**Kick-off memo: five-finger robotic hand**

Our customers are research labs and humanoid builders who want one arm-mounted hand for grasping, teleoperation and demonstrations. We will build a right hand with five fingers, supplied on a small display stand from which it can be moved to an arm.

What it must do:
- Twenty joints, ten of them independently driven. The thumb must be able to oppose the fingers.
- Push 12 N (1.2 kg) at every fingertip, and carry 4 kg lying on the palm.
- Cross the full range of any driven motion in 1.5 s, unloaded.
- Keep its grip when the supply fails. A typical grasp is about a second of effort, then a hold of up to several minutes.
- Return a fingertip to a commanded point within 0.2 mm.

What it must fit:
- Robot flange ISO 9409-1-50-4-M6: four M6 on a 50 mm circle, 31.5 mm centring, 6 mm pin.
- 24 V DC, 72 W at most, and CAN at 1 Mbit/s.
- At most 260 mm from flange face to longest fingertip, and a palm no wider than 100 mm without the thumb.
- Hand mass under 1 kg, because it comes off the arm's payload.
- Stand no larger than 130 mm square, with provision for screwing it to a bench.

It works indoors in dry, clean rooms. No washing down is expected.

We plan 2,000 hands a year. This is a middle-priced product: cost matters, but not ahead of grip and life.

We assemble in house and have general machining. Our regular suppliers cover sheet work, plastics, rubber, castings, printed parts, powder metal, gears, springs, turned parts, coatings, circuit boards and catalogue drives.

---

**1. What 12 N at a fingertip asks of the joints**

If one drive bends a whole finger, it pays for all three joints. The worst place is near 20° of knuckle bend, where the middle joint turns 1.2° and the tip 0.7° per degree of knuckle: 12 N × (72 + 1.2 × 40 + 0.7 × 18) mm = 1.6 N m. The thumb's bend is worst when straight: 12 × (85 + 1.44 × 75) = 2.3 N m. Sideways, a finger asks 12 N × 91.5 mm = 1.1 N m at its spread pivot. The thumb's two base axes ask at most 12 N × 110 mm = 1.3 N m each.

**2. Ten drives inside the hand**

Tendons from a forearm would empty the palm. But 1.6 N m at a 7 mm pulley is 229 N, and a 0.8 mm steel rope (about 0.3 mm² of metal) 150 mm long stretches some 1.1 mm under it, or 9° at the joint. Every change of load would then move the fingertip by far more than 0.2 mm. The motors therefore sit beside their joints, and rigid links drive the outer ones.

The ten drives are four knuckles, three spreads and three thumb axes. The middle finger needs no spread, since the others open away from it.

**3. Holding without current**

Spur gears would need ten brakes. A lead screw on a 7 mm lever holds by itself, but over 78° its lever falls to 7 × cos 39° = 5.4 mm, and the force rises from 229 to 294 N. A worm on a toothed sector keeps its 7 mm at every angle.

The worm has module 0.5, one start and 5.8 mm pitch diameter. Its lead angle is atan(0.5/5.8) = 4.9°, against a friction angle of 9.1° at a coefficient of 0.16, so the load can't drive it back. The price is efficiency: an estimated 0.27 when it thrusts on balls or its crowned end, 0.21 on its washer.

| Axis | Needs | Motor × ratio × efficiency | Rated |
|---|---|---|---|
| Knuckle | 1.6 N m | 0.24 × 28 × 0.27 | 1.8 |
| Spread | 1.1 | 0.34 × 28 × 0.21 | 1.8 |
| Thumb bend | 2.3 | 0.36 × 28 × 0.27 | 2.6 |
| Thumb swing | 1.3 | 0.24 × 28 × 0.27 | 1.8 |
| Thumb disc | 1.3 | 0.11 × 72 × 0.27 | 2.0 |

The ratings lie at or a little below these products. The motors' torques are short-time ones, for a second's grasp; how soon it may be repeated must still be calculated from their heating. In the direction that thrusts on the washer, swing and disc give only about 1.4 and 1.7 N m against their 1.3. The swing's margin is under a tenth and rests on an estimated efficiency, which must be measured before release.

All motors are 12 mm coreless gear motors, 30 or 34 mm long. The knuckle worm thrusts with 1.8/0.007 = 257 N and the thumb's with 371 N, toward the motor when gripping. A 3 × 8 × 3.5 ball thrust bearing takes it there.

**4. A finger that folds on one motor**

A crossed link runs from the knuckle housing to the middle segment, and a second from the first segment to the tip. The sector sits between two stainless cheeks, which carry its torque to a pin 11.9 mm from the knuckle: 2 N m peak / 11.9 mm = 168 N. A torsion spring at each tip holds links and worm against their working flanks.

All four fingers share one module. Only the little finger's worm leans, by 4.9°, so that its motor clears the ring finger's; its sector's teeth are then straight.

**5. Spreading fingers on a 19 mm pitch**

The bend motors' axes lie 15.4 mm behind those of the spread motors, so the 12 mm motors clear each other by 3.4 mm and the spread drives fit upright in front. Each spreading finger's housing has a leg on a 6 mm pin in a long bronze bush; the middle finger's leg is pinned and screwed fast. A stop pin in a notch of the sector ends the travel both ways.

The pivots sit in a knuckle bar separate from the frame. In one casting, short tools could not reach the three worm bores.

**6. A thumb on a turning disc**

The disc turns the thumb round the palm, and the swing motor lies inside it and turns with it. No second shaft has to pass through the first axis. The motor and the thumb's lead take up the centre, so one preloaded crossed roller bearing, 30 × 41 × 5 mm, takes the tilting load in place of two spaced bearings. The bend motor lies in the thumb's base.

**7. Skeleton and skin at 2,000 a year**

Frame, bar, housings, segments and shells are A380 die castings. With 8,000 of each finger segment a year the dies pay, where milling hollow tapered parts from solid would not. Most cast faces get about 0.7° of draft, and only seats, joint faces and holes are cut.

The wrist's worst load is four fingertips pushed back: 48 N × 0.19 m = 9 N m. Four M3 screws into the frame's feet take it, the front pair with about 350 N each.

**8. Flange, stand and leads**

The flange screws lie inside the collar, so the empty collar is bolted to the arm first. The hand then stands on its ledge, keyed by a pin, and six radial M2 screws hold it. The stand's bracket copies the arm's flange.

A round board hangs under the wrist ring, with ten motor sockets facing down. The thumb's lead passes through a sleeve of 9 mm bore in the disc's wheel and lies in a slack loop behind it. Five bend drives at 0.45 A plus about 0.05 A for the electronics draw at most 2.3 A. All ten could exceed 3 A, so the controller shares the current out.

**Making**
- Die casting, A380: frame, bar, bearing cap, housings, finger segments and tips, the thumb's disc, carrier, covers and segments, shells.
- Milling, 7075-T6: the thumb's bracket.
- Turning, then tooth milling: 16MnCr5 sectors, case-hardened, and a phosphor bronze disc wheel. The gaps are throated to the worm.
- Turning: worms, pins, axles, bushes, collar, wrist ring.
- Metal injection moulding: the links, each with a head wider than its shank.
- Stamping: drive cheeks. Silicone moulding: pads.
- Laser cutting: stand plates. Sawn extrusion: stand bracket.
- Bought: motors, bearings, dowels, screws, connectors, the stand's label.

**Assembly**
1. Fit disc bearing, cap and disc drive to the frame.
2. Build each finger on its housing and hang it in the bar.
3. Screw each spread worm in through its sector; a throated sector can't slide into a worm.
4. Screw the bar to the frame, then the palm shell to the frame and the knuckle cover to the bar.
5. Slide the disc wheel sideways into its worm, then press in the disc with the thumb and screw the wheel on from behind.
6. Add wrist ring and board, plug in the leads, fit back shell and palm pad.
7. Lower the hand into the bolted collar and zero each drive at its stop.

For service, a motor that has been laid bare unscrews by hand once its set screw is loose. The bronze washer at its nose sets the worm's end play and comes in grades.

**Check against the brief**
- Twenty joints, ten driven: met.
- 12 N at every tip: to be tested. On paper the drives give about 13.5 N at fingers and thumb, but that is before friction in the links and axles and the pull of the tips' springs. Together these may take a tenth at most, which has to be worked out before release. If they take more, a grasp must use the controller's full 0.5 A, for 2 N m at a knuckle and 3 N m at the thumb's bend.
- 4 kg on the palm: to be tested. Its 39 N loads the wrist less than the fingertips do.
- 1.5 s: met on paper, as yet without the springs asked for below. The slowest is the thumb's swing, 82.5° at a free-running 67°/s = 1.23 s, which leaves 0.27 s for ramps and drag. Its spring will slow it one way, so that is to be tested.
- Grip without supply: met on paper, down to a friction coefficient of about 0.07; to be tested under vibration. The worms also keep hold of a person's caught finger, and the model has no manual release yet; one must be designed.
- 0.2 mm: missed sideways. Spreads, swing and disc have no spring; at a spread, 0.08 mm of play at 7 mm radius is 0.65°, or about 1 mm at a fingertip. Each of these five axes must get a spring that holds its worm on one flank, and at swing and disc it must pull in the weaker direction, where the swing has only 0.1 N m to spare; its torque and room have to be worked out. The axles keep their own play, so the return is then to be tested sideways as well as in bending.
- Thumb opposition: 70° of disc and 82° of swing; the pinch is to be tested.
- Length: met, 233 mm. Palm: met, 87 mm.
- Mass: estimated at 780 g, to be weighed. Even a tenth more stays under 1 kg.
- Flange: met, with four M6 screws on a 50 mm circle, a 31.47 mm spigot for the 31.5 mm centring and a 6 mm pin. 24 V and 72 W: met as long as the controller holds the sum under 3 A. CAN at 1 Mbit/s: to be tested.
- Stand: met, 112 mm square with four bench holes. Unscrewed, it tips at about 3 N on a fingertip. A tug could bring it down on someone, so a label on its top plate, in front of the bracket, says to screw it to the bench before use.
- Dry rooms: met; the joints are open and greased.
- Cost: not costed; motors, castings and toothed parts must be priced at 2,000 hands a year before release.

Still open: there is no overload clutch, so a knock goes into the teeth. Their strength against it needs a sum before release, and if they fail it, the drives need a clutch. Sector flanks see an estimated 1,050 MPa, the thumb's 1,250, and wear needs a life test. The thumb bracket's web is estimated at 135 MPa. An A380 casting would yield at 160, and that margin I don't accept, since a break drops whatever is gripped: the bracket is milled from 7075-T6, which yields at about 450 MPa but costs more than a casting. Only the controller keeps neighbouring fingers from touching, and a bent thumb off the palm and the disc. What such a collision does at peak torque is to be settled before release; if it breaks or jams anything, the joints need closer stops.

The model that follows doesn't have the springs for spreads, swing and disc yet. They hold up its release, since without them the 0.2 mm stays missed.

design.py (build123d, millimetres) builds the pieces and their assembly, and ends with product, the parts list, where each made piece names the folder of its shop programs. Part 1 of 4:

FILE: design.py
"""Five-finger linkage hand on its display stand: twenty joints, ten of them driven through worms, ten coupled by links."""

import math
from bisect import bisect
from collections import defaultdict, namedtuple
from functools import cache
from itertools import accumulate

from build123d import *


DRAFT = 0.7  # degrees, on castings
LEAN = math.tan(math.radians(DRAFT))
RUN = 0.03  # a pin's play in a reamed eye
TIGHT, BUSH_GRIP, GUIDE_GRIP = 0.02, 0.03, 0.015  # the grip of a dowel, a bush and a worm's ground guide in a reamed hole
PIN = 2  # hardened dowels, m6
AXLE, JOINT_AXLE = 4, 3
LEAD_IN = 0.3  # the chamfer at the mouth of a reamed hole
PITCH = {1.6: 0.35, 2: 0.4, 2.5: 0.45, 3: 0.5, 4: 0.7, 6: 1, 9: 0.5}  # M9 x 0.5 is the motors' nose
CLEAR = {1.6: 1.8, 2: 2.2, 2.5: 2.7, 3: 3.4, 4: 4.5, 6: 6.6}

# Worm stage, alike at all ten drives but for the disc's larger wheel
MODULE, FLANK = 0.5, math.tan(math.radians(20))
SECTOR_TEETH, DISC_TEETH = 28, 72
BACKLASH = 0.05
WORM_D, WORM_CHAMFER, WORM_PLAY = 5.8, 0.6, 0.03
LEAD = math.pi * MODULE
LEAD_ANGLE = math.degrees(math.atan(MODULE / WORM_D))  # it holds without current down to a friction coefficient of 0.07
LITTLE_CANT = LEAD_ANGLE  # the little finger's worm leans outward, so that its motor clears the ring finger's at every spread; its sector's teeth are then straight
CENTRES = (WORM_D + MODULE * SECTOR_TEETH) / 2
SECTOR_W, SECTOR_FLAT, SECTOR_PIN = 4, 3.6, 4.3
SECTOR_ROOM = MODULE * (SECTOR_TEETH / 2 + 1) + 0.2
TENON_W, TENON_ROOT, TENON_END, TENON_PIN = 4, 2.7, 6.6, 4.5  # the swing sector's tenon, from the swing axis; it ends flush with the bracket's web
# Two bronze guides carry the worm; the far one is smaller, and passes the near seat freely. From the worm's middle to the near and the far seat, and the far seat's diameter:
# the spreads' worm is longer toward the motor, so that its lug keeps a wall beside the sector, and the disc's at both ends, so that its lugs clear the wheel
Worm = namedtuple("Worm", "near far far_seat")
SHORT_WORM, SPREAD_WORM, LONG_WORM = Worm(4.3, 4.3, 4.5), Worm(5.7, 4.3, 4.5), Worm(8.3, 8.3, 6)
SEAT_D, GUIDE_L, GUIDE_FLANGE, GUIDE_FLANGE_T, GUIDE_SET_BACK = 7, 2, 8.4, 0.4, 0.1
SEAT_EDGE = 5.2  # in a closed barrel the sector's slot ends square here, so that the near seat has no feather edge
# The worm's crowned far end thrusts on a hardened disc, behind which a punch can drive out disc, guides and worm. Its near end thrusts on a bronze washer, whose grade sets the end play
# and which is changed with only the motor out. At the knuckles and the thumb's bend, where the grip thrusts toward the motor, a ball bearing lies between worm and washer
NEAR_JOURNAL_L, FAR_JOURNAL, CROWN_R, THRUST_DISC_PLAY, THRUST_DISC_T, KNOCK_OUT = 2.3, 3, 12, 0.3, 0.6, 1.5
WASHER_D, WASHER_T = 8, 0.6
THRUST_D, THRUST_H, THRUST_WASHER = 8, 3.5, 1  # thrust ball bearing F3-8M
BARREL_R, BARREL_END, NOSE_R = 4.6, GUIDE_L + 1.2, 5.7  # BARREL_END: from the far seat's mouth
MOTOR_D, MOTOR_L, SHORT_MOTOR_L, HEAD_L, TAIL_D, TAIL_L = 12, 34, 30, 13, 10.4, 3
NOSE_D, NOSE_L, SPOT_D, SPOT_STOCK = 9, 3, 12.5, 0.3
# Each motor is run onto its spot face by hand. An M3 set screw, at 0.5 N m, then presses a brass plug into the nose's thread, which holds 1.6 N m against the motor's 0.4
LOCK_AT, LOCK_BOSS, LOCK_TOP, LOCK_L, LOCK_PLUG_D, LOCK_PLUG_L = 2.1, 5.4, 8.2, 3, 2.4, 0.8
SHAFT_D, SHAFT_FLAT, SHAFT_L, SHAFT_DEPTH = 3, 1, 8, 4.5
DISC_CENTRES = (WORM_D + MODULE * DISC_TEETH) / 2
BUSH_D, BUSH_L, JOINT_BUSH_D, JOINT_BUSH_L = 5.5, 2.2, 4, 1.6  # bushes are sized with a ball after pressing
# The middle joints' axles are tight in the inner link. Their heads run against the flanges of the outer link's bushes, and so hold the cast flanks 0.3 apart
JOINT_HEAD, JOINT_K, JOINT_FACE, THUMB_JOINT_FACE = 5, 0.8, 7.2, 8.5  # the flanges lie on spot faces, the thumb's on cast floors
MIDDLE_AXLE_L, THUMB_AXLE_L = 2 * (JOINT_FACE + GUIDE_FLANGE_T) + 0.1, 2 * (THUMB_JOINT_FACE + GUIDE_FLANGE_T) + 0.4
# Spread pivot: a stepped pin, pressed through the sector into the leg, runs in one long bush; the two turned lengths alone set its end play
PIVOT_D, PIVOT_L, PIVOT_SPIGOT, PIVOT_SINK, PIVOT_DOWEL = 6, 8.25, 5, 6.3, 4.6
PIVOT_BUSH_D, PIVOT_BUSH_L, PIVOT_FLANGE, PIVOT_HEAD, PIVOT_THREAD = 7.5, 8.2, 8.6, 7.5, 5
NOTCH_W, NOTCH_FLOOR, STOP_PIN_L = 4, 4.2, 10  # a pin in the spread sector's notch stops it both ways
SPREAD_STOPS = {"index": (2.5, 5.8), "ring": (2.5, 5.8), "little": (2, 5.5)}  # the pin's diameter, and its distance from the pivot
STOP_OVER = 0.5  # degrees from the end of a bend's or the swing's working range to its stop
CAP_D, CAP_K, CAP_L = 6, 0.9, 4  # flat heads at the axles' ends
KNUCKLE_WASHER_D, KNUCKLE_WASHER_T = 6.5, 0.5
KNUCKLE_AXLE_L, BEND_AXLE_L, SWING_AXLE_L = 15.7, 14.2, 22.2
EYE_R, ANCHOR_EYE_R = 2, 1.7
RIB_PITCH, RIB_GROOVE, RIB_DEPTH, BOND = 1.5, 0.6, 0.3, 0.05

# Finger: (y, z) from the joint that carries the piece; y points to the back of the hand
MIDDLE_JOINT, TIP_JOINT = (-1.5, 35), (3.5, 23.5)
ANCHOR_1, CRANK_1 = (0, 9.8), (-6, 4.4)  # first link: from the knuckle housing to the middle segment
ANCHOR_2, CRANK_2 = (3.4, 2), (-7.3, 3.2)  # second link: from the first segment to the tip
CHEEK_PIN, CHEEK_T = (-3.3, 11.4), 1.5
SPREAD_DROP = 15  # from the knuckle down to the spread pivot
LUG_IN, LUG_OUT, LUG_R = 3.7, 6, 4.2
LEG_FRONT, LEG_BACK, LEG_W, LEG_END, HAUNCH_W, HAUNCH_END = -3.5, 3.4, 8, -19.6, 10.4, -10.4
LINK_BOW = (1.9, 3.3)  # the second link bows round the middle joint's axle
# A torsion spring on the tip's pin holds both links and the worm against their working flanks
Torsion = namedtuple("Torsion", "wire radius pitch coils legs leans preload")  # legs, and their lean toward the back: the lower first
TIP_SPRING = Torsion(0.8, 2.3, 0.82, 6, (9, 9), (13, 23), 48)
# Tapered tubes, at both ends: z, half width, front, back, corner radius in front and behind
FIRST_TUBE, FIRST_WALL = ((-6, 7.9, -6.8, 9.6, 2.2, 3.6), (42, 7.35, -6.25, 8.2, 2.2, 5)), 1.4
MIDDLE_TUBE, MIDDLE_WALL, MIDDLE_SIDE = ((-4, 5.73, -4.9, 9.4, 2.2, 4), (28, 5.4, -4.55, 9, 2.2, 4)), 1.1, 2.05
# Their edges seen from the side, from the front to the back
FIRST_LOW = [(-4.7, 6.6, 0.5), (-4.4, -4.5, 4.3), (3.7, -4.5, 4.3), (6.1, 12.7, 1)]
FIRST_HIGH = [(-4.8, 23.5, 0.5), (-4.4, 37.6, 2.8), (2.8, 41.8, 2.6), (9, 35.5)]
MIDDLE_LOW = [(-8.2, 6.8), (-8.1, 3, 2), (-0.6, -4.2, 2.4), (2.2, -1.3, 2.2), (2.3, 4.2), (4.4, 7.3, 0.6), (8.7, 3)]
MIDDLE_HIGH = [(-4.4, 17.2), (0.1, 18.6, 1), (0.3, 27.2, 3.1), (6, 26.6, 3), (9.5, 23)]
MIDDLE_EARS = 6.7  # the ears for the first link's head end here
# Pads: thickness in front and at the sides, corner radius, outline seen from the side
FIRST_PAD = (1.3, 0.7, 4.2, [(-12, 12.5), (0.6, 12.5, 1.5), (0.8, 28.5, 0.8), (-3.6, 26.5), (-4.6, 23.3), (-12, 23.3)])
MIDDLE_PAD = (1.4, 1.75, 4.2, [(-12, 7.1), (2.4, 7.1, 1.2), (2.6, 18.4, 0.8), (-0.5, 18.2), (-4.6, 17), (-12, 17)])
# Tip: rows of z, left, right, front, back, fullness in front and behind, widest line; the seat of its pad; its lower edge; the pad's ribs; the pocket that keys the pad (width, from, to, floor)
Tip = namedtuple("Tip", "rows seat low ribs key")
FINGER_TIP = Tip(((-4.5, -7.5, 7.5, -9.8, 6.9, 5, 2.7, 3), (2, -7.5, 7.5, -10, 6.9, 5, 2.7, 3), (6.5, -7.5, 7.5, -9.6, 7, 3.8, 2.6, 3), (11, -7.3, 7.3, -7.8, 7.3, 2.7, 2.5, 3),
                  (16, -6.8, 6.8, -4.8, 7.6, 2.4, 2.4, 3.3), (20, -6.1, 6.1, -2.2, 7.9, 2.3, 2.3, 4), (23, -5.1, 5.1, 0.3, 8.1, 2.2, 2.2, 4.8), (25, -3.8, 3.8, 2.4, 8.1, 2.1, 2.1, 5.5),
                  (26.2, -2.3, 2.3, 4.1, 7.7, 2, 2, 6), (26.7, -0.8, 0.8, 5.5, 6.9, 2, 2, 6.2)),
                 [(-12, 6.6), (-6, 6.8, 3), (0.6, 9.6, 7), (4.4, 15.5, 12), (7.2, 28)], [(-11, 2.2), (-5, -0.2), (-2.5, -4.2, 3), (3.4, -3.6, 3.3), (5, 0.6, 1), (8, 1)], (7.6, 25.6, 1.9), (6, 11.5, 17, 5.7))
TIP_FORK, TIP_EARS, TIP_STEP, TIP_BACK, TIP_ROOF = 5.75, 4.3, -5, 5.7, 5.6

# Thumb: (y, z) as on the finger
THUMB_MIDDLE_JOINT, THUMB_TIP_JOINT = (-3, 31), (-10, 33)
THUMB_ANCHOR_1, THUMB_CRANK_1 = (-6.4, 0), (3.8, -2.6)
THUMB_ANCHOR_2, THUMB_CRANK_2 = (-9.3, -1), (8.4, -3)  # the anchor from the middle joint
THUMB_SECTOR_TURN = 14  # its flat lies along the first link
CARRIER_IN, CARRIER_OUT, CARRIER_FLOOR = 4.3, 7, 4.6
HEEL_R, HEEL_Z = 0.8, -6.2  # a heel on the bracket's ears stops the opening thumb
# Two torsion springs on the tip's crank pin open the thumb. They bear on pegs of the second link and on the tip's back wall, each with 12 N mm, and with 31 N mm (1600 MPa) at full bend
THUMB_SPRING, PEG_D, PEG_L, PEG_DROP = Torsion(0.6, 2.8, 0.61, 3, (9, 8), (-33.3, 19.2), 30), 1.6, 7.8, 8
COVER_ROWS = ((-11, -7.1, 7.1, -3, 15.6, 3, 3, 5), (-6, -9.45, 9.45, -8, 16.6, 3.2, 3.2, 3.5), (0, -10.4, 10.4, -12.5, 17.6, 3, 3.1, 2), (7, -11.2, 11.2, -15, 18, 2.8, 2.8, 1),
              (16, -11.9, 11.9, -15.6, 18, 2.7, 2.6, 0.5), (26, -11.8, 11.8, -15.4, 17.8, 2.7, 2.4, 1), (36, -10.6, 10.6, -12, 17.6, 2.6, 2.3, 4), (44, -8.8, 8.8, -5, 17.4, 2.4, 2.2, 7.5),
              (48, -6.6, 6.6, 0, 15.6, 2.2, 2.1, 8), (50, -4, 4, 3, 12.6, 2, 2, 8))
COVER_WALL, COVER_SEAM, THUMB_PAD_T = 1.3, 0.25, 0.8
COVER_ROOT = [(-17, 9.3), (-7, -0.8, 6), (9.5, -10.4, 4), (20, -8.4)]
COVER_MOUTH = [(-17, 26), (-11.6, 25.6, 1), (-7.4, 21, 6), (2.4, 22.6, 8), (6.4, 30, 8), (5.2, 38, 3), (7.5, 43, 3), (7.5, 52)]
COVER_SCREWS = [(4.2, -4.7), (10.6, -3.4), (-4, 13)]  # the last lies under the pad
STEADY_AT, STEADY_L, STEADY_SINK = (12.5, 25), 2.5, 3  # a set screw in each cover steadies the motor
THUMB_PAD = [(-20, 13), (-8, 1.2, 5), (-2, 1, 3), (0.4, 17.5, 4), (-9, 19.6, 5), (-13, 24, 2), (-20, 24.4)]
THUMB_TUBE = ((-9, 10.4, -12.2, 6.7, 5.5, 5), (30, 8.5, -11.7, 5.2, 5, 4.5))
THUMB_ROOM = ((-9.1, 7.45, -10.8, 5.4, 3.1, 2.6), (30.1, 6.9, -10.3, 3.9, 3.6, 3.1))
THUMB_LOW, THUMB_NOTCH = [(-13, 9.9), (-7.95, 8.3, 1.5), (-7.75, 0)], 4.6  # the notch in its back clears the carrier
THUMB_HIGH = [(-13, 24.4), (-4.6, 24, 1), (-3.6, 26.2), (1, 26.6), (7, 29.4)]
THUMB_BOSS_R, THUMB_BOSS_OUT, THUMB_BOSS_IN, THUMB_BOSS_EDGE, THUMB_RECESS_D = 7.7, 11, 7.2, 1.1, 6
THUMB_TONGUE = 3.6  # half width of the lug that carries the tip
THUMB_TIP = Tip(((-7, -8.6, 8.6, -3.6, 15.2, 4, 2.8, 8), (0, -8.8, 8.8, -4.4, 15.3, 3.6, 2.8, 8), (6, -8.8, 8.8, -4.2, 15.4, 3, 2.7, 8), (12, -8.6, 8.6, -2.6, 15.6, 2.5, 2.5, 8),
                 (18, -8, 8, 0.2, 15.9, 2.3, 2.4, 9), (23, -7.1, 7.1, 3.6, 16.2, 2.2, 2.3, 10.6), (27, -5.9, 5.9, 7, 16.4, 2.2, 2.2, 12.2), (29.8, -4.4, 4.4, 10, 16.4, 2.1, 2.1, 13.4),
                 (31.3, -2.7, 2.7, 12.2, 16, 2, 2, 14.2), (31.9, -0.9, 0.9, 13.9, 15.3, 2, 2, 14.6)),
                [(-7, 6.2), (0.5, 6, 4), (7.5, 11.5, 9), (12.6, 20.5, 14), (15.6, 33)], [(-6, 1.5), (-2.4, -3.4, 2.8), (3, -2.4, 2), (7, -5.9, 2), (11, -5.6, 2), (17, -2.4)], (7.4, 30.6, 1.6), (7, 13, 21, 13.8))

# The hand: x toward the thumb, heights from the table
FINGER_PITCH, KNUCKLE_Y, KNUCKLE_Z, KNUCKLE_STEP = 19, 5, 189, 5
# place across the palm, steps below the middle finger, spread (+ toward the thumb), its whole range
FINGERS = {"index": (1.5, 1, 8.5, 13), "middle": (0.5, 0, 0, 0), "ring": (-0.5, 1, -8, -13), "little": (-1.5, 2, -14, -20)}
KNUCKLE_RANGE, THUMB_BEND_RANGE = 78, 30
DISC_X, DISC_Z, DISC_D, DISC_TURN, DISC_RANGE = 9.5, 107, 39, 8, (-57.5, 12.5)
DISC_FACE, DISC_BACK = -16.5, -13.4
SWING_X, SWING_Y, SWING, SWING_RANGE = 2.5, -22.5, 42, (23, 105)
BEND_OUT, BEND_UP, THUMB_RISE = 14.7, -1.4, 28
CRESCENT = [(0, -29.7), (12, -29.7, 3), (17, -24.2, 6), (19.1, -21, 3), (19.3, DISC_FACE + 0.5), (0, DISC_FACE + 0.5)]  # radius, y
HORN_X = -3  # the crescent's flank, which stops the swing
HINGE_R, HINGE_HALF, BRACKET_R, BRACKET_IN, BRACKET_OUT, BRACKET_WEB, BRACKET_HALF = 3.4, 8.1, 4, 8.3, 11, TENON_END, 4.1
EAR_FOOT = 10  # the bracket's ears run down onto its lower lug and brace the web against the swing's torque
# The disc's preloaded crossed roller bearing is tight in both seats; a cap clamps its outer ring and the wheel its inner, for both seats are RING_NIP shorter than the rings
RING_BORE, RING_D, RING_W, RING_SHOULDER, RING_LIP, RING_GRIP, RING_NIP = 30, 41, 5, 32.4, 37.6, 0.01, 0.15
RING_FRONT, RING_BOSS, RING_CAP_BORE, RING_CAP_T, RING_LIP_T = -11, 45, 36, 1.9, 1.4
WHEEL_Y, WHEEL_WEB, WHEEL_HUB_D = -0.5, 3, 33.6  # WHEEL_Y: the plane of the spread sectors and of the disc's wheel
WHEEL_SCREWS, WHEEL_DOWELS, WHEEL_SCREW_R = (108, 4, -108), (86, -18), 11
LEAD_WAY, SLEEVE_AT, SLEEVE_D, NOTCH_TOP = (3.6, -10.2), (3.7, -7.6), 10, -8.4  # the thumb's lead passes disc and wheel with its plug on
STOP_AT, STOP_W, STOP_DEPTH, STOP_SWEEP = 194.5, 3, 2, 79.5  # a key on the bearing's cap stops the disc at each end of its range
DISC_WORM_ANGLE = 42

# Palm: rows as for the tip
PALM_ROWS = ((70, -28.6, 28.6, -28.4, 28.6, 2, 2, 1), (75, -29.2, 28.9, -27.9, 28.5, 2, 2, 1), (83, -34, 32, -24.6, 28, 2.3, 2.1, 1), (92, -39, 35.8, -22.2, 27.5, 2.6, 2.3, 1),
             (105, -43.8, 39, -21.6, 27.2, 3, 2.6, 1), (120, -46, 40.6, -21.2, 26.6, 3.1, 3, 1), (135, -45.3, 40.8, -21.4, 26.2, 3.2, 3.7, 1), (150, -42.8, 40.4, -20.6, 25.6, 3.5, 4.3, 1),
             (163, -40.8, 40.2, -17.4, 25, 4.4, 5.6, 1), (174, -40, 40, -13.6, 24.4, 6, 6.9, 1), (190, -39.6, 39.6, -12.4, 24, 6.5, 7, 1))
SHELL_WALL, SHELL_PARTING, SHELL_SEAM, SHELL_FOOT, COVER_Z = 1.5, 1.3, 0.25, 72.25, 151
FRONT_EDGE = [(-50, 170.7), (-24.5, 170.7, 4), (-19.5, 177, 4), (-4.8, 177, 4), (0.2, 183, 4), (12, 183, 4), (19, 176.8, 4), (50, 176.8)]  # x, z
COVER_BEVEL = (-12.1, 5)  # the y at which it begins, and its lean
BACK_EDGE = [(-50, 170.7), (-30.5, 170.7, 2), (-25, 179, 4), (-10, 184, 20), (10, 187, 20), (24, 183.5, 4), (30, 176.8, 2), (50, 176.8)]
PALM_PAD = [(-35.5, 157), (-29, 162.5), (-19, 166.7), (-9, 170.5), (1.5, 173), (12, 173), (22.5, 170), (30, 164.5), (33.7, 156), (32.7, 147), (26.5, 142.5), (15.5, 141.5), (5.5, 140.7), (-3, 136), (-9.7, 127), (-13.8, 114),
            (-15.6, 102), (-17.7, 93.5), (-23.7, 89), (-31, 91), (-36, 98.5), (-39.3, 113.5), (-39.8, 130), (-38.8, 145)]
PALM_PAD_T, BEAD_GAP, BEAD_W, BEAD_H, LIP_W, LIP_T = 1.4, 0.15, 1.1, 0.6, 1.2, 1.4  # a bead frames the pad, and a lip the top of the knuckle cover
# Frame and knuckle bar. The bar is a casting of its own, so that short tools reach its three worm bores
PLATE_FRONT, PLATE_BACK, POST_END, FRAME_TOP, BAR_FOOT = -9.2, -7, 10, 152, 152.3
PLATE = [(-24, 72), (-17, 72), (-14.5, 79, 2), (14.5, 79, 2), (17, 72), (24, 72), (27.5, 85, 5), (32, 102, 5), (34.5, 125, 5), (34.5, FRAME_TOP, 1), (-35, FRAME_TOP, 1), (-36, 135, 5), (-35, 112, 5), (-28.5, 88, 5)]
BAR_PLATE = [(34.5, BAR_FOOT, 1), (34.5, 174.6, 4), (25, 174.6), (24, 177, 0.5), (15, 177), (12.5, 181.8, 2), (6.5, 181.8, 2), (4, 177), (-5, 177, 0.5), (-6, 174.6), (-13.5, 174.6, 1), (-14.7, 172.1), (-23.6, 172.1, 0.5),
             (-24.6, 169.6), (-34.4, 169.6, 4), (-35, BAR_FOOT, 1)]
PIVOT_FRONT, PIVOT_BOSS = -10.4, 11.2
# The bar's tongues lie on the frame's back between the motors, each on two screws, and run on as ribs to the pivots. Each bears a finger's 2.9 N m
TONGUES, TONGUE_W, TONGUE_END, TONGUE_BACK, TONGUE_SCREWS, TONGUE_DOWEL_Z = (27.9, 9.5, -9.5, -27.9), 5.4, 135, 4, (138, 149), 143.5
BED_TOP, BED_HALF, TIE_IN, TIE_OUT, TIE_TOP = -4.1, 7.7, 3.3, 4.9, 1.1  # a bed under each spread worm and a wall beside it tie its two lugs to each other and to the tongues
# Ribs that carry the fingertips' load down to the feet: the y of the crest, and the way in x, z
FRAME_RIB_W = 3
FRAME_RIBS = [(4, [(22, 75), (25, 85), (30.4, 103), (32.6, 125), (32.6, 151.5)]), (5.5, [(-21.8, 75), (-26.1, 86), (-30.2, 101)]),
              (-14.2, [(-20.2, 73), (-19.2, 79), (-15.2, 88), (-15.2, 120), (-13.6, 130), (-13.6, 151.5)]), (-17.2, [(-18.2, 79), (-15.2, 88), (-15.2, 120), (-13.6, 130), (-13.6, 146)]),
              (-14.2, [(20.2, 73), (19.2, 79), (16, 83)]), (-14.2, [(4, 130), (4, 151.5)]), (-12.6, [(-26.4, 89), (-30.5, 104), (-33.2, 116), (-33.2, 151.5)])]
FRONT_SCREWS = {"palm": [(-22.5, 99), (-19, 141), (19, 146.4)], "cover": [(-19, 157), (19, 159)]}
BACK_SCREWS = [(-25, 90), (22.8, 88), (-30.3, 127.3), (31, 130)]
RING_SCREWS, RING_SCREW_R, RING_POST = (50, 135, 215, 305), 23.2, 5
FOOT_X, FOOT_W, FOOT_H, FOOT_SCREWS = 20.5, 7, 7, (-3.5, 5.5)
# Wrist and stand
COLLAR_D, COLLAR_Z, COLLAR_H, COLLAR_WALL, COLLAR_FLOOR, COLLAR_EDGE = 64, 41, 32, 1.6, 5, 0.7
COLLAR_SCREWS, COLLAR_SCREW_Z = 6, 68
# The wrist ring stands on a ledge in the collar, and its key pin in a notch of the rim, so that the screws' holes and the socket's window meet by themselves
COLLAR_LEDGE, LEDGE_H, LEDGE_SLOPE = 0.7, 1.5, 2
KEY_D, KEY_L, KEY_SINK, KEY_NOTCH = 2.5, 6, 4.5, 6.5
# The tool's side of ISO 9409-1-50-4-M6: four clearance holes, a spigot and a pin. The empty collar is bolted to the arm from inside, and the hand goes into it
FLANGE_PCD, FLANGE_PILOT, FLANGE_DEPTH, FLANGE_PIN, FLANGE_PIN_L = 50, 31.5, 2.5, 6, 10
WRIST_TOP, WRIST_H, WRIST_WEB, WRIST_WAY, WRIST_RIM = 72, 7, 3.5, 35, 4.5
INLET_Y, INLET_PITCH, INLET_PEG, INLET_PIN_HOLE, INLET_PEG_HOLE = 20, 3, 4.32, 1.02, 3  # Micro-Fit 3.0 header 43045-0400
WINDOW_W, WINDOW_H, WINDOW_R, WINDOW_SILL = 10, 12.4, 2, 0.8  # for its plug, at the collar's back
BOARD_D, BOARD_T, BOARD_DROP, BOARD_SCREW_R, BOARD_SCREWS = 59, 1.6, 7, 22.8, (66, 114, 220, 320)  # it hangs under the wrist ring with its sockets down
BOARD_SLOT_W, BOARD_SLOT_L, BOARD_SLOT_Y = 7, 16, -1  # the leads come through it
PLUG_X, PLUG_PITCH, PLUG_FIRST = 10.5, 5.6, -9  # two rows of five sockets on the board
STAND_W, STAND_R, STAND_BASE_T, STAND_TOP_T, STAND_HOLES, STAND_HOLE_D = 110, 6, 10, 5, 95, 5.5
BRACE_W, BRACE_L, BRACE_WALL, BRACE_SOLE, BRACE_RAIL, BRACE_WEB_X = 49, 56, 3.5, 5.5, 8, 10.3
BRACE_BOLTS, BRACE_HEAD = (16.5, 7), 7.5  # its head plate is the arm's side of the flange
LABEL_W, LABEL_H, LABEL_T, LABEL_Y = 70, 18, 0.2, -41.5  # between the front bench holes


# ---------------------------------------------------------------- sketches, lofts and holes
X, Y, Z = Vector(1, 0, 0), Vector(0, 1, 0), Vector(0, 0, 1)
FOOT = (Align.CENTER, Align.CENTER, Align.MIN)
FAR = 60  # past the edge of any small piece

# A machined hole. kind: drill, ream, seat (reamed for two bushes), flat (with a flat floor) or tap; more: a thread's depth, or a countersink's diameter
Bore = namedtuple("Bore", "at along d depth kind more", defaults=("drill", 0))


def plus(*points):
    return tuple(map(sum, zip(*points)))


def polar(radius, angle):
    return radius * math.cos(math.radians(angle)), radius * math.sin(math.radians(angle))


def across(point, d, half, kind="ream"):
    """A hole along x through all that lies within half of the middle plane."""
    return Bore((half, *point), -X, d, 2 * half, kind)


def led_in(blank, holes):
    """The holes, each reamed one chamfered where it enters the blank; a bush's seat at both ends."""
    out, air = [], 0.6
    for h in holes:
        if h.kind not in ("ream", "seat"):
            out.append(h)
            continue
        hits = [(point - Vector(h.at)).dot(h.along) for point, _ in blank.find_intersection_points(Axis(h.at, h.along))]
        near, far = min(s for s in hits if s > -0.1) - air, max(hits) + air
        sink = round(h.d + 2 * (air + LEAD_IN), 1)
        out.append(Bore(Vector(h.at) + h.along * near, h.along, h.d, h.depth - near, "ream", sink))
        if h.kind == "seat":
            out.append(Bore(Vector(h.at) + h.along * far, -h.along, h.d - 0.2, 2 * air, "drill", sink))
    return out


def drill(holes):
    """Cuts the holes into the piece that is being built."""
    for h in holes:
        r = (h.d - PITCH[h.d]) / 2 if h.kind == "tap" else h.d / 2
        floor = [(r, h.depth), (0, h.depth + (0 if h.kind == "flat" else 0.6 * r))]
        if h.kind == "tap":
            mouth = [(h.d / 2, 0), (h.d / 2, h.more), (r, h.more)]
        else:
            mouth = [(h.more / 2, 0), (r, h.more / 2 - r)] if h.more else [(r, 0)]
        at = Plane(h.at, z_dir=h.along)
        section = Face(Wire.make_polygon([at.from_local_coords((u, 0, v)) for u, v in [(0, 0), *mouth, *floor]]))
        revolve(section, Axis(h.at, h.along), mode=Mode.SUBTRACT)


def outline(corners):
    """A face from corners (u, v) or (u, v, radius)."""
    stops = []
    for before, here, after in zip([corners[-1], *corners], corners, [*corners[1:], corners[0]]):
        p = Vector(here[:2])
        a, b = (Vector(before[:2]) - p).normalized(), (Vector(after[:2]) - p).normalized()
        r, half = here[2] if len(here) > 2 else 0, math.acos(max(-1, min(1, a.dot(b)))) / 2
        stops.append((p + a * (r / math.tan(half)), p + (a + b).normalized() * (r / math.sin(half) - r), p + b * (r / math.tan(half))) if r else (p,))
    edges = []
    for stop, following in zip(stops, [*stops[1:], stops[0]]):
        if len(stop) > 1:
            edges.append(Edge.make_three_point_arc(*stop))
        if (following[0] - stop[-1]).length > 1e-6:
            edges.append(Edge.make_line(stop[-1], following[0]))
    face = Face(Wire(edges))
    return face if face.normal_at().Z > 0 else -face


def belt(circles):
    """A face whose edge runs anticlockwise round circles (u, v, radius); a negative radius is a hollow, none a corner."""
    circles = [(Vector(c[:2]), c[2] if len(c) > 2 else 0) for c in circles]
    normals = []
    for (p, r), (q, s) in zip(circles, [*circles[1:], circles[0]]):
        normals.append(math.atan2((q - p).Y, (q - p).X) - math.acos((r - s) / (q - p).length))
    on = lambda circle, a: circle[0] + Vector(math.cos(a), math.sin(a)) * circle[1]
    edges = []
    for k, circle in enumerate(circles):
        a, b = normals[k - 1], normals[k]
        if circle[1]:
            turn = (b - a) % math.tau if circle[1] > 0 else -((a - b) % math.tau)
            edges.append(Edge.make_three_point_arc(on(circle, a), on(circle, a + turn / 2), on(circle, b)))
        edges.append(Edge.make_line(on(circle, b), on(circles[(k + 1) % len(circles)], b)))
    return Face(Wire(edges))


def prism(face, plane, start, end):
    """The face, laid on the plane and drawn from start to end along its normal."""
    return Solid.extrude(plane.offset(start) * face, plane.z_dir * (end - start))


def block(x0, x1, y0, y1, z0, z1):
    return Solid.make_box(x1 - x0, y1 - y0, z1 - z0, Plane((x0, y0, z0)))


def taper(low, high, plane, start, end):
    """A ruled solid between two like faces."""
    return Solid.make_loft([(plane.offset(start) * low).outer_wire(), (plane.offset(end) * high).outer_wire()], ruled=True)


def drafted(face, plane, start, end, angle=DRAFT):
    """As prism, narrowing toward the end."""
    return Solid.extrude_taper(plane.offset(start) * face, plane.z_dir * (end - start), angle)


def post(at, way, d, length, angle=1.5):
    """A round boss or cored hole that narrows from its root."""
    return Solid.make_cone(d / 2, d / 2 - length * math.tan(math.radians(angle)), length, Plane(at, z_dir=way))


def tube(ends, wall=0, side=None, corner=None):
    """A tapered solid along z with rounded corners; with a wall, the room inside it, which runs a little past both ends."""
    side, past = wall if side is None else side, 0.01 * bool(wall)
    faces = [outline([(side - w, front + wall, corner or max(a - wall, 0.5)), (w - side, front + wall, corner or max(a - wall, 0.5)), (w - side, back - wall, b - wall), (side - w, back - wall, b - wall)]) for _, w, front, back, a, b in ends]
    return taper(*faces, Plane.XY, ends[0][0] - past, ends[1][0] + past)


def under(edge):
    """All that lies under an edge, given as corners (y, z) from the front to the back."""
    return prism(outline([(FAR, -FAR), (FAR, edge[-1][1]), *edge[::-1], (-FAR, edge[0][1]), (-FAR, -FAR)]), Plane.YZ, -FAR, FAR)


def over(edge):
    return prism(outline([(-FAR, 2 * FAR), (-FAR, edge[0][1]), *edge, (FAR, edge[-1][1]), (FAR, 2 * FAR)]), Plane.YZ, -FAR, FAR)


def both_ways(face, half):
    """Adds the face in the y-z plane, drawn to both sides with draft."""
    for way in (1, -1):
        extrude(Plane.YZ * face, half, dir=X * way, taper=DRAFT)


def turned(profile):
    """Adds a round body from corners (radius, z)."""
    revolve(Plane.XZ * outline(profile), Axis.Z)


def section(z, x0, x1, y0, y1, n, mid):
    """A full oval at height z, widest at y = mid, from where both halves lean in. n: (front, back), 2 an ellipse, 6 nearly square."""
    x, half, edges = (x0 + x1) / 2, (x1 - x0) / 2, []
    for deep, power in zip((y0 - mid, y1 - mid), n):
        lean = min(2 * LEAN * abs(deep), 0.6 * half)
        turns = [k * math.pi / 400 for k in range(401)]
        rise = [abs(math.sin(t)) ** (2 / power) if 0 < k < 400 else 0 for k, t in enumerate(turns)]
        fine = [Vector(x + (half - lean * r) * math.copysign(abs(math.cos(t)) ** (2 / power), math.cos(t)), mid + deep * r, z) for t, r in zip(turns, rise)]
        run = [0, *accumulate((b - a).length for a, b in zip(fine, fine[1:]))]
        spots = [(bisect(run, s := run[-1] * k / 14) - 1, s) for k in range(1, 14)]
        points = [fine[0], *(fine[i] + (fine[i + 1] - fine[i]) * ((s - run[i]) / (run[i + 1] - run[i])) for i, s in spots), fine[-1]]
        ways = [Vector(-2 * lean, way * deep, 0).normalized() * (run[-1] / 14) for way in (1, -1)]
        edges.append(Edge.make_spline(points, ways, parameters=list(range(15)), scale=False))
    return Wire(edges)


def even(rows, count):
    """Rows at even steps, on curves that pass through the given ones without overshoot."""
    steps = [math.hypot(b[0] - a[0], max(abs(v - u) for u, v in zip(a[1:5], b[1:5]))) for a, b in zip(rows, rows[1:])]
    rates = [[(v - u) / h for u, v in zip(a, b)] for a, b, h in zip(rows, rows[1:], steps)]
    slopes = [rates[0], *([2 * p * q / (p + q) if p * q > 0 else 0 for p, q in zip(a, b)] for a, b in zip(rates, rates[1:])), rates[-1]]
    out = []
    for i in range(count):
        s, k = i * sum(steps) / (count - 1), 0
        while k < len(steps) - 1 and s > steps[k]:
            s, k = s - steps[k], k + 1
        t, h = s / steps[k], steps[k]
        out.append([(1 + 2 * t) * (1 - t) ** 2 * a + t * (1 - t) ** 2 * h * p + t * t * (3 - 2 * t) * b + t * t * (t - 1) * h * q for a, b, p, q in zip(rows[k], rows[k + 1], slopes[k], slopes[k + 1])])
    return out


@cache
def skin(rows, wall=0, count=16):
    """A smooth solid along z through rows (z, x0, x1, y0, y1, front fullness, back fullness, widest line); with a wall, the room inside it."""
    rows = even(rows, count)
    near = [(rows[max(k - 1, 0)], rows[min(k + 1, count - 1)]) for k in range(count)]
    wires = []
    for row, (a, b) in zip(rows, near):
        sizes = [row[i] + wall * min(math.hypot(1, (b[i] - a[i]) / (b[0] - a[0])), 1.7) * (1 if i % 2 else -1) for i in range(1, 5)]
        wires.append(section(row[0], *sizes, row[5:7], row[7]))
    return Solid.make_loft(wires)


def ribs(pad, floor, start, end, pitch=RIB_PITCH):
    """Cuts the grooves between a pad's ribs, square to z and down to the solid floor."""
    count, box = int((end - start) / pitch), pad.bounding_box()
    first = (start + end - (count - 1) * pitch - RIB_GROOVE) / 2
    slabs = Compound([block(box.min.X - 0.5, box.max.X + 0.5, box.min.Y - 0.5, box.max.Y + 0.5, first + k * pitch, first + k * pitch + RIB_GROOVE) for k in range(count)])
    add(Compound(slabs.cut(floor).solids()), clean=False, mode=Mode.SUBTRACT)


# ---------------------------------------------------------------- worm stage
# A throated worm wheel, toothed only on the arc that its worm works: the teeth of the whole circle, the gaps that are cut (gap 0 lies on +x), and the worm's cant
# Its flanks bear along lines. At the rated torques the case-hardened sectors see 1050 MPa, the thumb's 1250, and the disc's bronze wheel 400
Wheel = namedtuple("Wheel", "teeth gaps cant", defaults=(0,))
KNUCKLE_GEAR, THUMB_GEAR, SPREAD_GEAR, SWING_GEAR = (Wheel(SECTOR_TEETH, range(*ends)) for ends in ((-8, 3), (-6, 2), (-4, 3), (-9, 2)))
LITTLE_GEAR, DISC_GEAR = KNUCKLE_GEAR._replace(cant=LITTLE_CANT), Wheel(DISC_TEETH, range(-41, -17))


def tooth_gap(wheel):
    """The room that the worm's thread, with its backlash and tip clearance, sweeps as it rolls through a wheel about z."""
    r, crest, (c, s) = MODULE * wheel.teeth / 2, WORM_D / 2 + 1.16 * MODULE, polar(1, wheel.cant)
    centres, top = r + WORM_D / 2, r + MODULE + 0.05

    def flank(radius, z, root, side):
        reach, angles = math.acos(root / radius), []
        for turn in (reach * k / 40 for k in range(-40, 41)):
            x, y = centres - radius * math.cos(turn), radius * math.sin(turn)
            along, aside = y * c + z * s, z * c - y * s
            half = (LEAD / 2 + BACKLASH) / 2 + (WORM_D / 2 - math.hypot(x, aside)) * FLANK
            angles.append(side * (turn - (along - MODULE / 2 * math.atan2(aside, x)) / r) + half / r)
        return Vector(*polar(radius, side * math.degrees(max(angles))), z)

    sections, steps = [], [0, 0.25, 0.5, 0.75, 1]
    for z in ((SECTOR_W + 0.1) * k / 6 for k in range(-3, 4)):
        root = centres - math.sqrt(crest**2 - z**2)
        low, high = ([flank(root + (top - root) * step**1.5, z, root, side) for step in steps] for side in (-1, 1))
        sections.append(Wire([Edge.make_spline(low[::-1], parameters=steps), Edge.make_line(low[0], high[0]), Edge.make_spline(high, parameters=steps), Edge.make_line(high[-1], low[-1])]))
    return Solid.make_loft(sections)


def toothed(wheel):
    gap = tooth_gap(wheel)
    with BuildPart(mode=Mode.PRIVATE) as rim:
        Cylinder(MODULE * (wheel.teeth / 2 + 1), SECTOR_W, rotation=(0, 0, 130))
        add([Rot(0, 0, 360 * k / wheel.teeth) * gap for k in wheel.gaps], mode=Mode.SUBTRACT)
    return rim.part


def sector_pin(radius):
    return Bore((0, radius, SECTOR_W / 2), -Z, PIN, SECTOR_W + 1, "ream", PIN + 2 * LEAD_IN)


SECTOR_HOLE, SPREAD_SECTOR_HOLE = sector_pin(SECTOR_PIN), sector_pin(PIVOT_DOWEL)
SWING_SECTOR_HOLE = Bore((-TENON_PIN, TENON_W / 2 + 0.1, 0), -Y, PIN, TENON_W + 1, "ream")


def cut_sector(wheel, flat, bore, dowel_hole, cuts=()):
    with BuildPart() as sector:
        add(toothed(wheel))
        add([block(-FAR, -flat, -FAR, FAR, -FAR, FAR), *cuts], mode=Mode.SUBTRACT)
        drill([Bore((0, 0, SECTOR_W / 2), -Z, bore, SECTOR_W + 1, "ream", bore + 2 * LEAD_IN), dowel_hole])
    return sector.part


def make_sector(wheel=KNUCKLE_GEAR):
    return cut_sector(wheel, SECTOR_FLAT, AXLE, SECTOR_HOLE)


def make_little_sector():
    return make_sector(LITTLE_GEAR)


def make_thumb_sector():
    return make_sector(THUMB_GEAR)


def make_spread_sector():
    return cut_sector(SPREAD_GEAR, SECTOR_FLAT, PIVOT_SPIGOT - TIGHT, SPREAD_SECTOR_HOLE, [block(-NOTCH_W / 2, NOTCH_W / 2, -FAR, -NOTCH_FLOOR, -FAR, FAR)])


def make_swing_sector():
    half = (TENON_W + TIGHT) / 2
    return cut_sector(SWING_GEAR, TENON_END, AXLE, SWING_SECTOR_HOLE, [block(-FAR, -TENON_ROOT, y, y + FAR, -FAR, FAR) for y in (half, -half - FAR)])


WORM_GROOVE = LEAD / 2 - 2.5 * MODULE * FLANK  # its width at the root


def d_section(d, flat):
    rise = math.sqrt(d * d / 4 - flat * flat)
    return Face(Wire([Edge.make_three_point_arc((flat, rise), (-d / 2, 0), (flat, -rise)), Edge.make_line((flat, -rise), (flat, rise))]))


def worm_ends(sizes):
    """The z of the near journal's end, of the near and the far shoulder, and of the crown."""
    near = WORM_PLAY / 2 - sizes.near
    return near - NEAR_JOURNAL_L, near, sizes.far - GUIDE_SET_BACK, sizes.far + GUIDE_L - THRUST_DISC_T - WORM_PLAY / 2


def motor_face(worm, on_balls=False):
    """From the worm's middle."""
    return worm.near + NEAR_JOURNAL_L + THRUST_H * on_balls + WASHER_T + NOSE_L


BEND_FACE = motor_face(SHORT_WORM, on_balls=True)


def shaft_pilot(sizes):
    """Drilled for the broach, with room for its chips."""
    return Bore(((SHAFT_FLAT - SHAFT_D / 2) / 2, 0, worm_ends(sizes)[0]), Z, SHAFT_FLAT + SHAFT_D / 2, SHAFT_DEPTH + 1)


def make_worm(sizes=SHORT_WORM):
    end, near, far, crown = worm_ends(sizes)
    root, top, journal = WORM_D / 2 - 1.25 * MODULE, WORM_D / 2 + MODULE + 0.1, (FAR_JOURNAL - RUN) / 2
    flank, turns = (top - root) * FLANK, math.ceil(-near / LEAD + 0.5)
    groove = Face(Wire.make_polygon([(root, 0, -WORM_GROOVE / 2), (top, 0, -WORM_GROOVE / 2 - flank), (top, 0, WORM_GROOVE / 2 + flank), (root, 0, WORM_GROOVE / 2)]))
    turn = Solid.sweep(groove, Wire([Edge.make_helix(LEAD, LEAD, WORM_D / 2)]), is_frenet=True)
    with BuildPart() as pivot_end:
        Cylinder(journal, crown, align=FOOT)
        with Locations((0, 0, crown - CROWN_R)):
            Sphere(CROWN_R, mode=Mode.INTERSECT)
    with BuildPart() as worm:
        with Locations((0, 0, near)):
            Cylinder(WORM_D / 2 + MODULE, far - near, rotation=(0, 0, 45), align=FOOT)
        chamfer(worm.edges().filter_by(GeomType.CIRCLE), WORM_CHAMFER)
        for k in range(-turns, turns):
            add(Pos(0, 0, k * LEAD) * turn, mode=Mode.SUBTRACT)
        with Locations((0, 0, end)):
            Cylinder((AXLE - RUN) / 2, -end, align=FOOT)
        add(pivot_end.part)
        drill([shaft_pilot(sizes)])
        add(prism(d_section(SHAFT_D, SHAFT_FLAT), Plane.XY, end - 1, end + SHAFT_DEPTH), mode=Mode.SUBTRACT)
    return worm.part


def make_spread_worm():
    return make_worm(SPREAD_WORM)


def make_disc_worm():
    return make_worm(LONG_WORM)


# A bronze bush: its bore, the hole that it is pressed into, its length, the diameter of its flange, and its grip. It enters with its end at +z
Bush = namedtuple("Bush", "bore seat length flange grip", defaults=(0, BUSH_GRIP))
AXLE_BUSH, JOINT_BUSH = Bush(AXLE, BUSH_D, BUSH_L), Bush(JOINT_AXLE + RUN, JOINT_BUSH_D, JOINT_BUSH_L, JOINT_HEAD)
PIVOT_BUSH = Bush(PIVOT_D, PIVOT_BUSH_D, PIVOT_BUSH_L, PIVOT_FLANGE)
NEAR_GUIDE, WORM_WASHER = Bush(AXLE, SEAT_D, GUIDE_L, GUIDE_FLANGE, GUIDE_GRIP), Bush(SHAFT_D + RUN, WASHER_D, WASHER_T, grip=0)
FAR_GUIDE, DISC_FAR_GUIDE = (Bush(FAR_JOURNAL, worm.far_seat, GUIDE_L - THRUST_DISC_T, grip=GUIDE_GRIP) for worm in (SHORT_WORM, LONG_WORM))
BUSH_LEAD = (0.15, LEAD_IN)  # its chamfer, across and along


def turn_bush(bush):
    r, (inward, along) = (bush.seat + bush.grip) / 2, BUSH_LEAD
    foot = [(bush.flange / 2, 0), (bush.flange / 2, GUIDE_FLANGE_T), (r, GUIDE_FLANGE_T)] if bush.flange else [(r, 0)]
    with BuildPart() as part:
        turned([(bush.bore / 2, 0), *foot, (r, bush.length - along), (r - inward, bush.length), (bush.bore / 2, bush.length)])
    return part.part


def make_worm_guide():
    return turn_bush(NEAR_GUIDE)


def make_far_guide():
    return turn_bush(FAR_GUIDE)


def make_disc_far_guide():
    return turn_bush(DISC_FAR_GUIDE)


def make_worm_washer():
    return turn_bush(WORM_WASHER)


WormBore = namedtuple("WormBore", "spot shoulder room floor near_lead far_lead near_seat far_seat thread")


def worm_bore(at, way, worm=SHORT_WORM, on_balls=False):
    """The stepped bore, from the motor's spot face down to the thrust disc's floor. at: the worm's middle; way: from the motor to the worm."""
    face = motor_face(worm, on_balls)
    mouth, room, shoulder = Vector(at) - way * face, face + worm.far, face - worm.near - GUIDE_L - GUIDE_SET_BACK + GUIDE_FLANGE_T
    steps = ((NOSE_D - PITCH[NOSE_D], shoulder, "flat"), (SEAT_D - 0.2, room, "flat"), (worm.far_seat - 0.2, room + GUIDE_L, "flat"), (SEAT_D + 2 * LEAD_IN, shoulder), (worm.far_seat + 2 * LEAD_IN, room),
             (SEAT_D, room - 0.5, "flat"), (worm.far_seat, room + GUIDE_L - 0.5, "flat"), (NOSE_D, NOSE_L + 0.2, "flat"))
    return WormBore(Bore(mouth - way * 1.5, way, SPOT_D, 1.5, "flat"), *[Bore(mouth, way, *step) for step in steps])


def lock_hole(bore, side):
    """For the set screw at the motor's nose."""
    wall = LOCK_TOP - NOSE_D / 2
    return Bore(bore.thread.at + bore.thread.along * LOCK_AT + side * LOCK_TOP, -side, 3, wall + 2.4, "tap", wall + 1.6)


def knock_out(bore, lean=0):
    """Behind the thrust disc. It leans where drill and punch must pass a foot of the frame."""
    floor, way, wall = bore.room.at + bore.room.along * bore.floor.depth, bore.room.along.rotate(Axis.Y, lean), BARREL_END - GUIDE_L
    return Bore(floor + way * (wall + 0.3), -way, KNOCK_OUT, wall + 0.6)


def barrel_core(way, cant=0):
    """The pilot that a slide forms in the barrel's nose."""
    return post((-polar(BEND_FACE / 2, cant)[1], CENTRES, -(BEND_FACE + 40) * way), Z * way, SEAT_D, BEND_FACE + 40 - SHORT_WORM.near, DRAFT)


def lock_side(cant):
    """In a barrel the set screw stands on the side that the motor doesn't lean to."""
    return X.rotate(Axis.Y, cant) if cant else -X


def barrel(way, cant=0):
    """Adds the housing round a worm that stands CENTRES behind the origin, with its motor against way. Both ends are shallow cones, for draft."""
    middle, along = Vector(0, CENTRES, 0), Z.rotate(Axis.Y, cant) * way
    mouth, top, peak = -BEND_FACE - SPOT_STOCK, SHORT_WORM.far + BARREL_END, polar(1, 1.5 + cant)[1]
    profile = outline([(0, mouth - NOSE_R * peak), (NOSE_R, mouth), (NOSE_R, -5, 1), (BARREL_R, -3.5, 1), (BARREL_R, top - BARREL_R * peak, 1), (0, top)])
    revolve(Plane(middle, x_dir=Y, z_dir=Y.cross(along)) * profile, Axis(middle, along))
    add(post(middle + along * (LOCK_AT - BEND_FACE), lock_side(cant), LOCK_BOSS + 2 * LOCK_TOP * peak, LOCK_TOP, 1.5 + cant))
    add(barrel_core(way, cant), mode=Mode.SUBTRACT)

def sector_slot(half, floor, side, way):
    """The room between two lugs and in front of the worm, which a slide forms from the front. side: its corners (y, z) from the lower end of its floor up; half: its half width at the floor."""
    (_, low), (_, high), grow = side[0], side[-1], 30 * LEAN
    flanks = outline([(-half, floor), (half, floor), (half + grow, floor - 30), (-half - grow, floor - 30)])
    wide = prism(outline([(floor - 25, low - grow), *side, (floor - 25, high + grow)]), Plane.YZ, -FAR, FAR) & prism(flanks, Plane.XY, -FAR, FAR)
    narrow = outline([(-SECTOR_W / 2 - 0.3, floor - 0.1), (SECTOR_W / 2 + 0.3, floor - 0.1), (SECTOR_W / 2 + 0.2, SECTOR_ROOM + 0.1), (-SECTOR_W / 2 - 0.2, SECTOR_ROOM + 0.1)])
    square = block(-half, half, 0, CENTRES - SEAT_D / 2 + 0.4, *sorted((0, -SEAT_EDGE * way)))
    rim = Solid.make_cylinder(SECTOR_ROOM, 2 * half, Plane.YZ.offset(-half)).fuse(square) & prism(narrow, Plane.XY, -FAR, FAR)
    return wide.fuse(rim)


def make_lock_plug():
    with BuildPart() as plug:
        Cylinder(LOCK_PLUG_D / 2, LOCK_PLUG_L, align=FOOT)
    return plug.part


def make_bush():
    return turn_bush(AXLE_BUSH)


def make_joint_bush():
    return turn_bush(JOINT_BUSH)


def make_pivot_bush():
    return turn_bush(PIVOT_BUSH)


def make_axle(length, d=AXLE - RUN, head=CAP_D, k=CAP_K):
    with BuildPart() as axle:
        turned([(0, k), (0, -length), (d / 2 - 0.15, -length), (d / 2, LEAD_IN - length), (d / 2, 0), (head / 2, 0), (head / 2, k - 0.3), (head / 2 - 0.3, k)])
        drill([Bore((0, 0, -length), Z, 2, CAP_L + 2, "tap", CAP_L + 0.7)])
    return axle.part


def make_knuckle_axle():
    return make_axle(KNUCKLE_AXLE_L)


def make_bend_axle():
    return make_axle(BEND_AXLE_L)


def make_swing_axle():
    return make_axle(SWING_AXLE_L)


def make_middle_axle():
    return make_axle(MIDDLE_AXLE_L, JOINT_AXLE, JOINT_HEAD, JOINT_K)


def make_thumb_axle():
    return make_axle(THUMB_AXLE_L, JOINT_AXLE, JOINT_HEAD, JOINT_K)


LEG_Y = KNUCKLE_Y + LEG_FRONT
PIVOT_PIN = (PIVOT_L, SECTOR_W + PIVOT_SINK)  # journal and spigot
FIXED_PIN = (LEG_Y - PIVOT_FRONT - 0.3, PIVOT_SINK)  # the middle finger's; its screw draws the leg onto the bar


def turn_pin(journal, spigot):
    """Its shoulder lies at z = 0, its spigot points up."""
    r, s = (PIVOT_D - RUN) / 2, PIVOT_SPIGOT / 2
    with BuildPart() as pin:
        turned([(0, -journal), (r - LEAD_IN, -journal), (r, LEAD_IN - journal), (r, 0), (s, 0), (s, spigot - LEAD_IN), (s - LEAD_IN, spigot), (0, spigot)])
        drill([Bore((0, 0, -journal), Z, 3, PIVOT_THREAD + 1.6, "tap", PIVOT_THREAD + 0.8)])
    return pin.part


def make_pivot_pin():
    return turn_pin(*PIVOT_PIN)


def make_fixed_pin():
    return turn_pin(*FIXED_PIN)


# ---------------------------------------------------------------- links
# A link: its two pins in the finger; the widths of its heads; its shank across and deep; the shank's knee; the radii of its heads; whether it has pegs for springs
Link = namedtuple("Link", "anchor crank heads shank bow eyes pegs", defaults=(None, (EYE_R, EYE_R), False))
# The first link's lower head fills the knuckle's slot, and so keeps the shank midway between the drive cheeks
FIRST_LINK = Link(ANCHOR_1, plus(MIDDLE_JOINT, CRANK_1), (2 * LUG_IN - 0.4, 6.7), (2.8, 2.4), eyes=(ANCHOR_EYE_R, EYE_R))
SECOND_LINK = Link(plus(MIDDLE_JOINT, ANCHOR_2), plus(MIDDLE_JOINT, TIP_JOINT, CRANK_2), (6.4, 8.1), (4.4, 1.6), LINK_BOW)
THUMB_FIRST_LINK = Link(THUMB_ANCHOR_1, plus(THUMB_MIDDLE_JOINT, THUMB_CRANK_1), (3.9, 8.3), (3.2, 2.4))
THUMB_SECOND_LINK = Link(plus(THUMB_MIDDLE_JOINT, THUMB_ANCHOR_2), plus(THUMB_MIDDLE_JOINT, THUMB_TIP_JOINT, THUMB_CRANK_2), (8.3, 2.4), (2.4, 3), pegs=True)


def link_length(link):
    return math.dist(link.anchor, link.crank)


def link_holes(link):
    return [Bore((width / 2, 0, z), -X, PIN + RUN, width + 1, "ream", PIN + 2 * LEAD_IN) for z, width in zip((0, link_length(link)), link.heads)]


def mould_link(link):
    (wide, deep), length = link.shank, link_length(link)
    with BuildPart() as bar:
        if link.bow:
            y, z = link.bow
            extrude(Plane.YZ * outline([(-deep / 2, 0), (deep / 2 + 0.3, 0), (y + deep / 2, z - 0.2, 3), (deep / 2, length), (-deep / 2, length), (y - deep / 2, z + 0.2, 1.5)]), wide / 2, both=True)
        else:
            with BuildSketch():
                RectangleRounded(wide, deep, 0.5)
            extrude(amount=length)
        for z, r, width in [*zip((0, length), link.eyes, link.heads), *[(length - PEG_DROP, PEG_D / 2, PEG_L)] * link.pegs]:
            with Locations((0, 0, z)):
                Cylinder(r, width, rotation=(0, 90, 0))
    return bar.part


def make_link(link):
    with BuildPart() as bar:
        add(mould_link(link))
        drill(link_holes(link))
    return bar.part


def make_first_link():
    return make_link(FIRST_LINK)


def make_second_link():
    return make_link(SECOND_LINK)


def make_thumb_first_link():
    return make_link(THUMB_FIRST_LINK)


def make_thumb_second_link():
    return make_link(THUMB_SECOND_LINK)


# ---------------------------------------------------------------- finger
def knuckle_slot():
    return sector_slot(LUG_IN - 0.05, 5, [(5, -SECTOR_ROOM), (5, 20)], 1)


@cache
def cast_knuckle_housing(cant):
    with BuildPart() as knuckle:
        both_ways(belt([(0, 0, LUG_R), (LEG_FRONT + 1.3, -5.8, 1.2), (6.4, -5.8, 1), (6.4, 5.6, 1), (*ANCHOR_1, 2.3)]), LUG_OUT)
        both_ways(outline([(LEG_FRONT + 0.05, -4), (LEG_FRONT + 0.05, HAUNCH_END, 0.5), (CENTRES - 3, HAUNCH_END), (CENTRES - 3, -4)]), HAUNCH_W / 2)
        both_ways(outline([(LEG_FRONT, -8.5), (LEG_FRONT, LEG_END, 1), (LEG_BACK, LEG_END, 1), (LEG_BACK, 0.2 - BEND_FACE, 0.2), (CENTRES - 3.2, 0.2 - BEND_FACE), (CENTRES - 3.2, -8.5)]), LEG_W / 2)
        barrel(1, cant)
        add(knuckle_slot(), mode=Mode.SUBTRACT)
    return knuckle.part


KNUCKLE_HOLES = [across((0, 0), BUSH_D, 8, "seat"), across(ANCHOR_1, PIN - TIGHT, 8), Bore((0, LEG_FRONT, -SPREAD_DROP), Y, PIVOT_SPIGOT - TIGHT, LEG_BACK - LEG_FRONT + 0.1, "ream"),
                 Bore((0, LEG_FRONT, PIVOT_DOWEL - SPREAD_DROP), Y, PIN - TIGHT, 6.7, "ream")]


def knuckle_bore(cant):
    return worm_bore((0, CENTRES, 0), Z.rotate(Axis.Y, cant), on_balls=True)


def knuckle_holes(cant):
    return [*led_in(cast_knuckle_housing(cant), KNUCKLE_HOLES), lock_hole(knuckle_bore(cant), lock_side(cant)), knock_out(knuckle_bore(cant))]


def make_knuckle_housing(cant=0):
    with BuildPart() as knuckle:
        add(cast_knuckle_housing(cant))
        drill([*knuckle_bore(cant), *knuckle_holes(cant)])
    return knuckle.part


def make_little_knuckle_housing():
    return make_knuckle_housing(LITTLE_CANT)


CHEEK_EYES = [((0, 0), AXLE), ((0, SECTOR_PIN), PIN - TIGHT), (CHEEK_PIN, PIN)]
CHEEK_HOLLOW = 1.8  # it meets the first link's head, and so stops the opening finger
CHEEK_EDGE = [(0, 0, 3.9), (0, SECTOR_PIN, 2.7), (CHEEK_HOLLOW - ANCHOR_EYE_R - ANCHOR_1[1] * math.radians(STOP_OVER) - 0.01, ANCHOR_1[1], -CHEEK_HOLLOW), (*CHEEK_PIN, 1.85)]
CHEEK_HOLES = [Bore((*at, CHEEK_T), -Z, d, CHEEK_T + 1, "ream", round(d + 2 * LEAD_IN, 1)) for at, d in CHEEK_EYES]


def make_drive_cheek():
    with BuildPart() as cheek:
        extrude(belt(CHEEK_EDGE), CHEEK_T)
        drill(CHEEK_HOLES)
    return cheek.part


def bush_leads(face, point):
    return [Bore((side * face, *point), -X * side, JOINT_BUSH_D - 0.2, 0.5, "drill", JOINT_BUSH_D + LEAD_IN) for side in (1, -1)]


@cache
def cast_first_segment():
    with BuildPart() as first:
        add(tube(FIRST_TUBE))
        add(tube(FIRST_TUBE, FIRST_WALL, corner=0.5), mode=Mode.SUBTRACT)
        add([under(FIRST_LOW), over(FIRST_HIGH)], mode=Mode.SUBTRACT)
    return first.part


FIRST_HOLES = [across((0, 0), AXLE, 9), across(CHEEK_PIN, PIN - TIGHT, 9), across(plus(MIDDLE_JOINT, ANCHOR_2), PIN - TIGHT, 9)]
JOINT_SEAT, JOINT_SPOTS = across(MIDDLE_JOINT, JOINT_BUSH_D, 8), [Bore((side * (JOINT_FACE + 1), *MIDDLE_JOINT), -X * side, JOINT_HEAD + 1, 1, "flat") for side in (1, -1)]
JOINT_LEADS = bush_leads(JOINT_FACE, MIDDLE_JOINT)


def make_first_segment():
    with BuildPart() as first:
        add(cast_first_segment())
        drill([*JOINT_SPOTS, JOINT_SEAT, *JOINT_LEADS, *led_in(cast_first_segment(), FIRST_HOLES)])
    return first.part


def ears_tube():
    """The middle segment's flanks, carried forward."""
    return tuple((z, w, front - 5, back, a, b) for z, w, front, back, a, b in MIDDLE_TUBE)


def middle_openings():
    """The gap between the ears, and the notch through which the second link leans."""
    ears = tube(ears_tube(), MIDDLE_WALL, MIDDLE_SIDE) & block(-FAR, FAR, -FAR, 0, -FAR, MIDDLE_EARS + 0.2)
    return ears, prism(outline([(-2.6, 13.4, 1), (2.6, 13.4, 1), (3, 19), (-3, 19)]), Plane.XZ, 0, 10)


@cache
def cast_middle_segment():
    with BuildPart() as middle:
        add(tube(ears_tube()) & under([(-8.2, MIDDLE_EARS - 1.4), (-7, MIDDLE_EARS, 1.6), (0, MIDDLE_EARS)]))
        add(tube(MIDDLE_TUBE))
        add([tube(MIDDLE_TUBE, MIDDLE_WALL, MIDDLE_SIDE), under(MIDDLE_LOW), over(MIDDLE_HIGH)], mode=Mode.SUBTRACT)
        add(list(middle_openings()), mode=Mode.SUBTRACT)
    return middle.part


MIDDLE_HOLES = [across(CRANK_1, PIN - TIGHT, 7), across(TIP_JOINT, PIN + RUN, 7), across((0, 0), JOINT_AXLE - TIGHT, 7)]


def make_middle_segment():
    with BuildPart() as middle:
        add(cast_middle_segment())
        drill(led_in(cast_middle_segment(), MIDDLE_HOLES))
    return middle.part
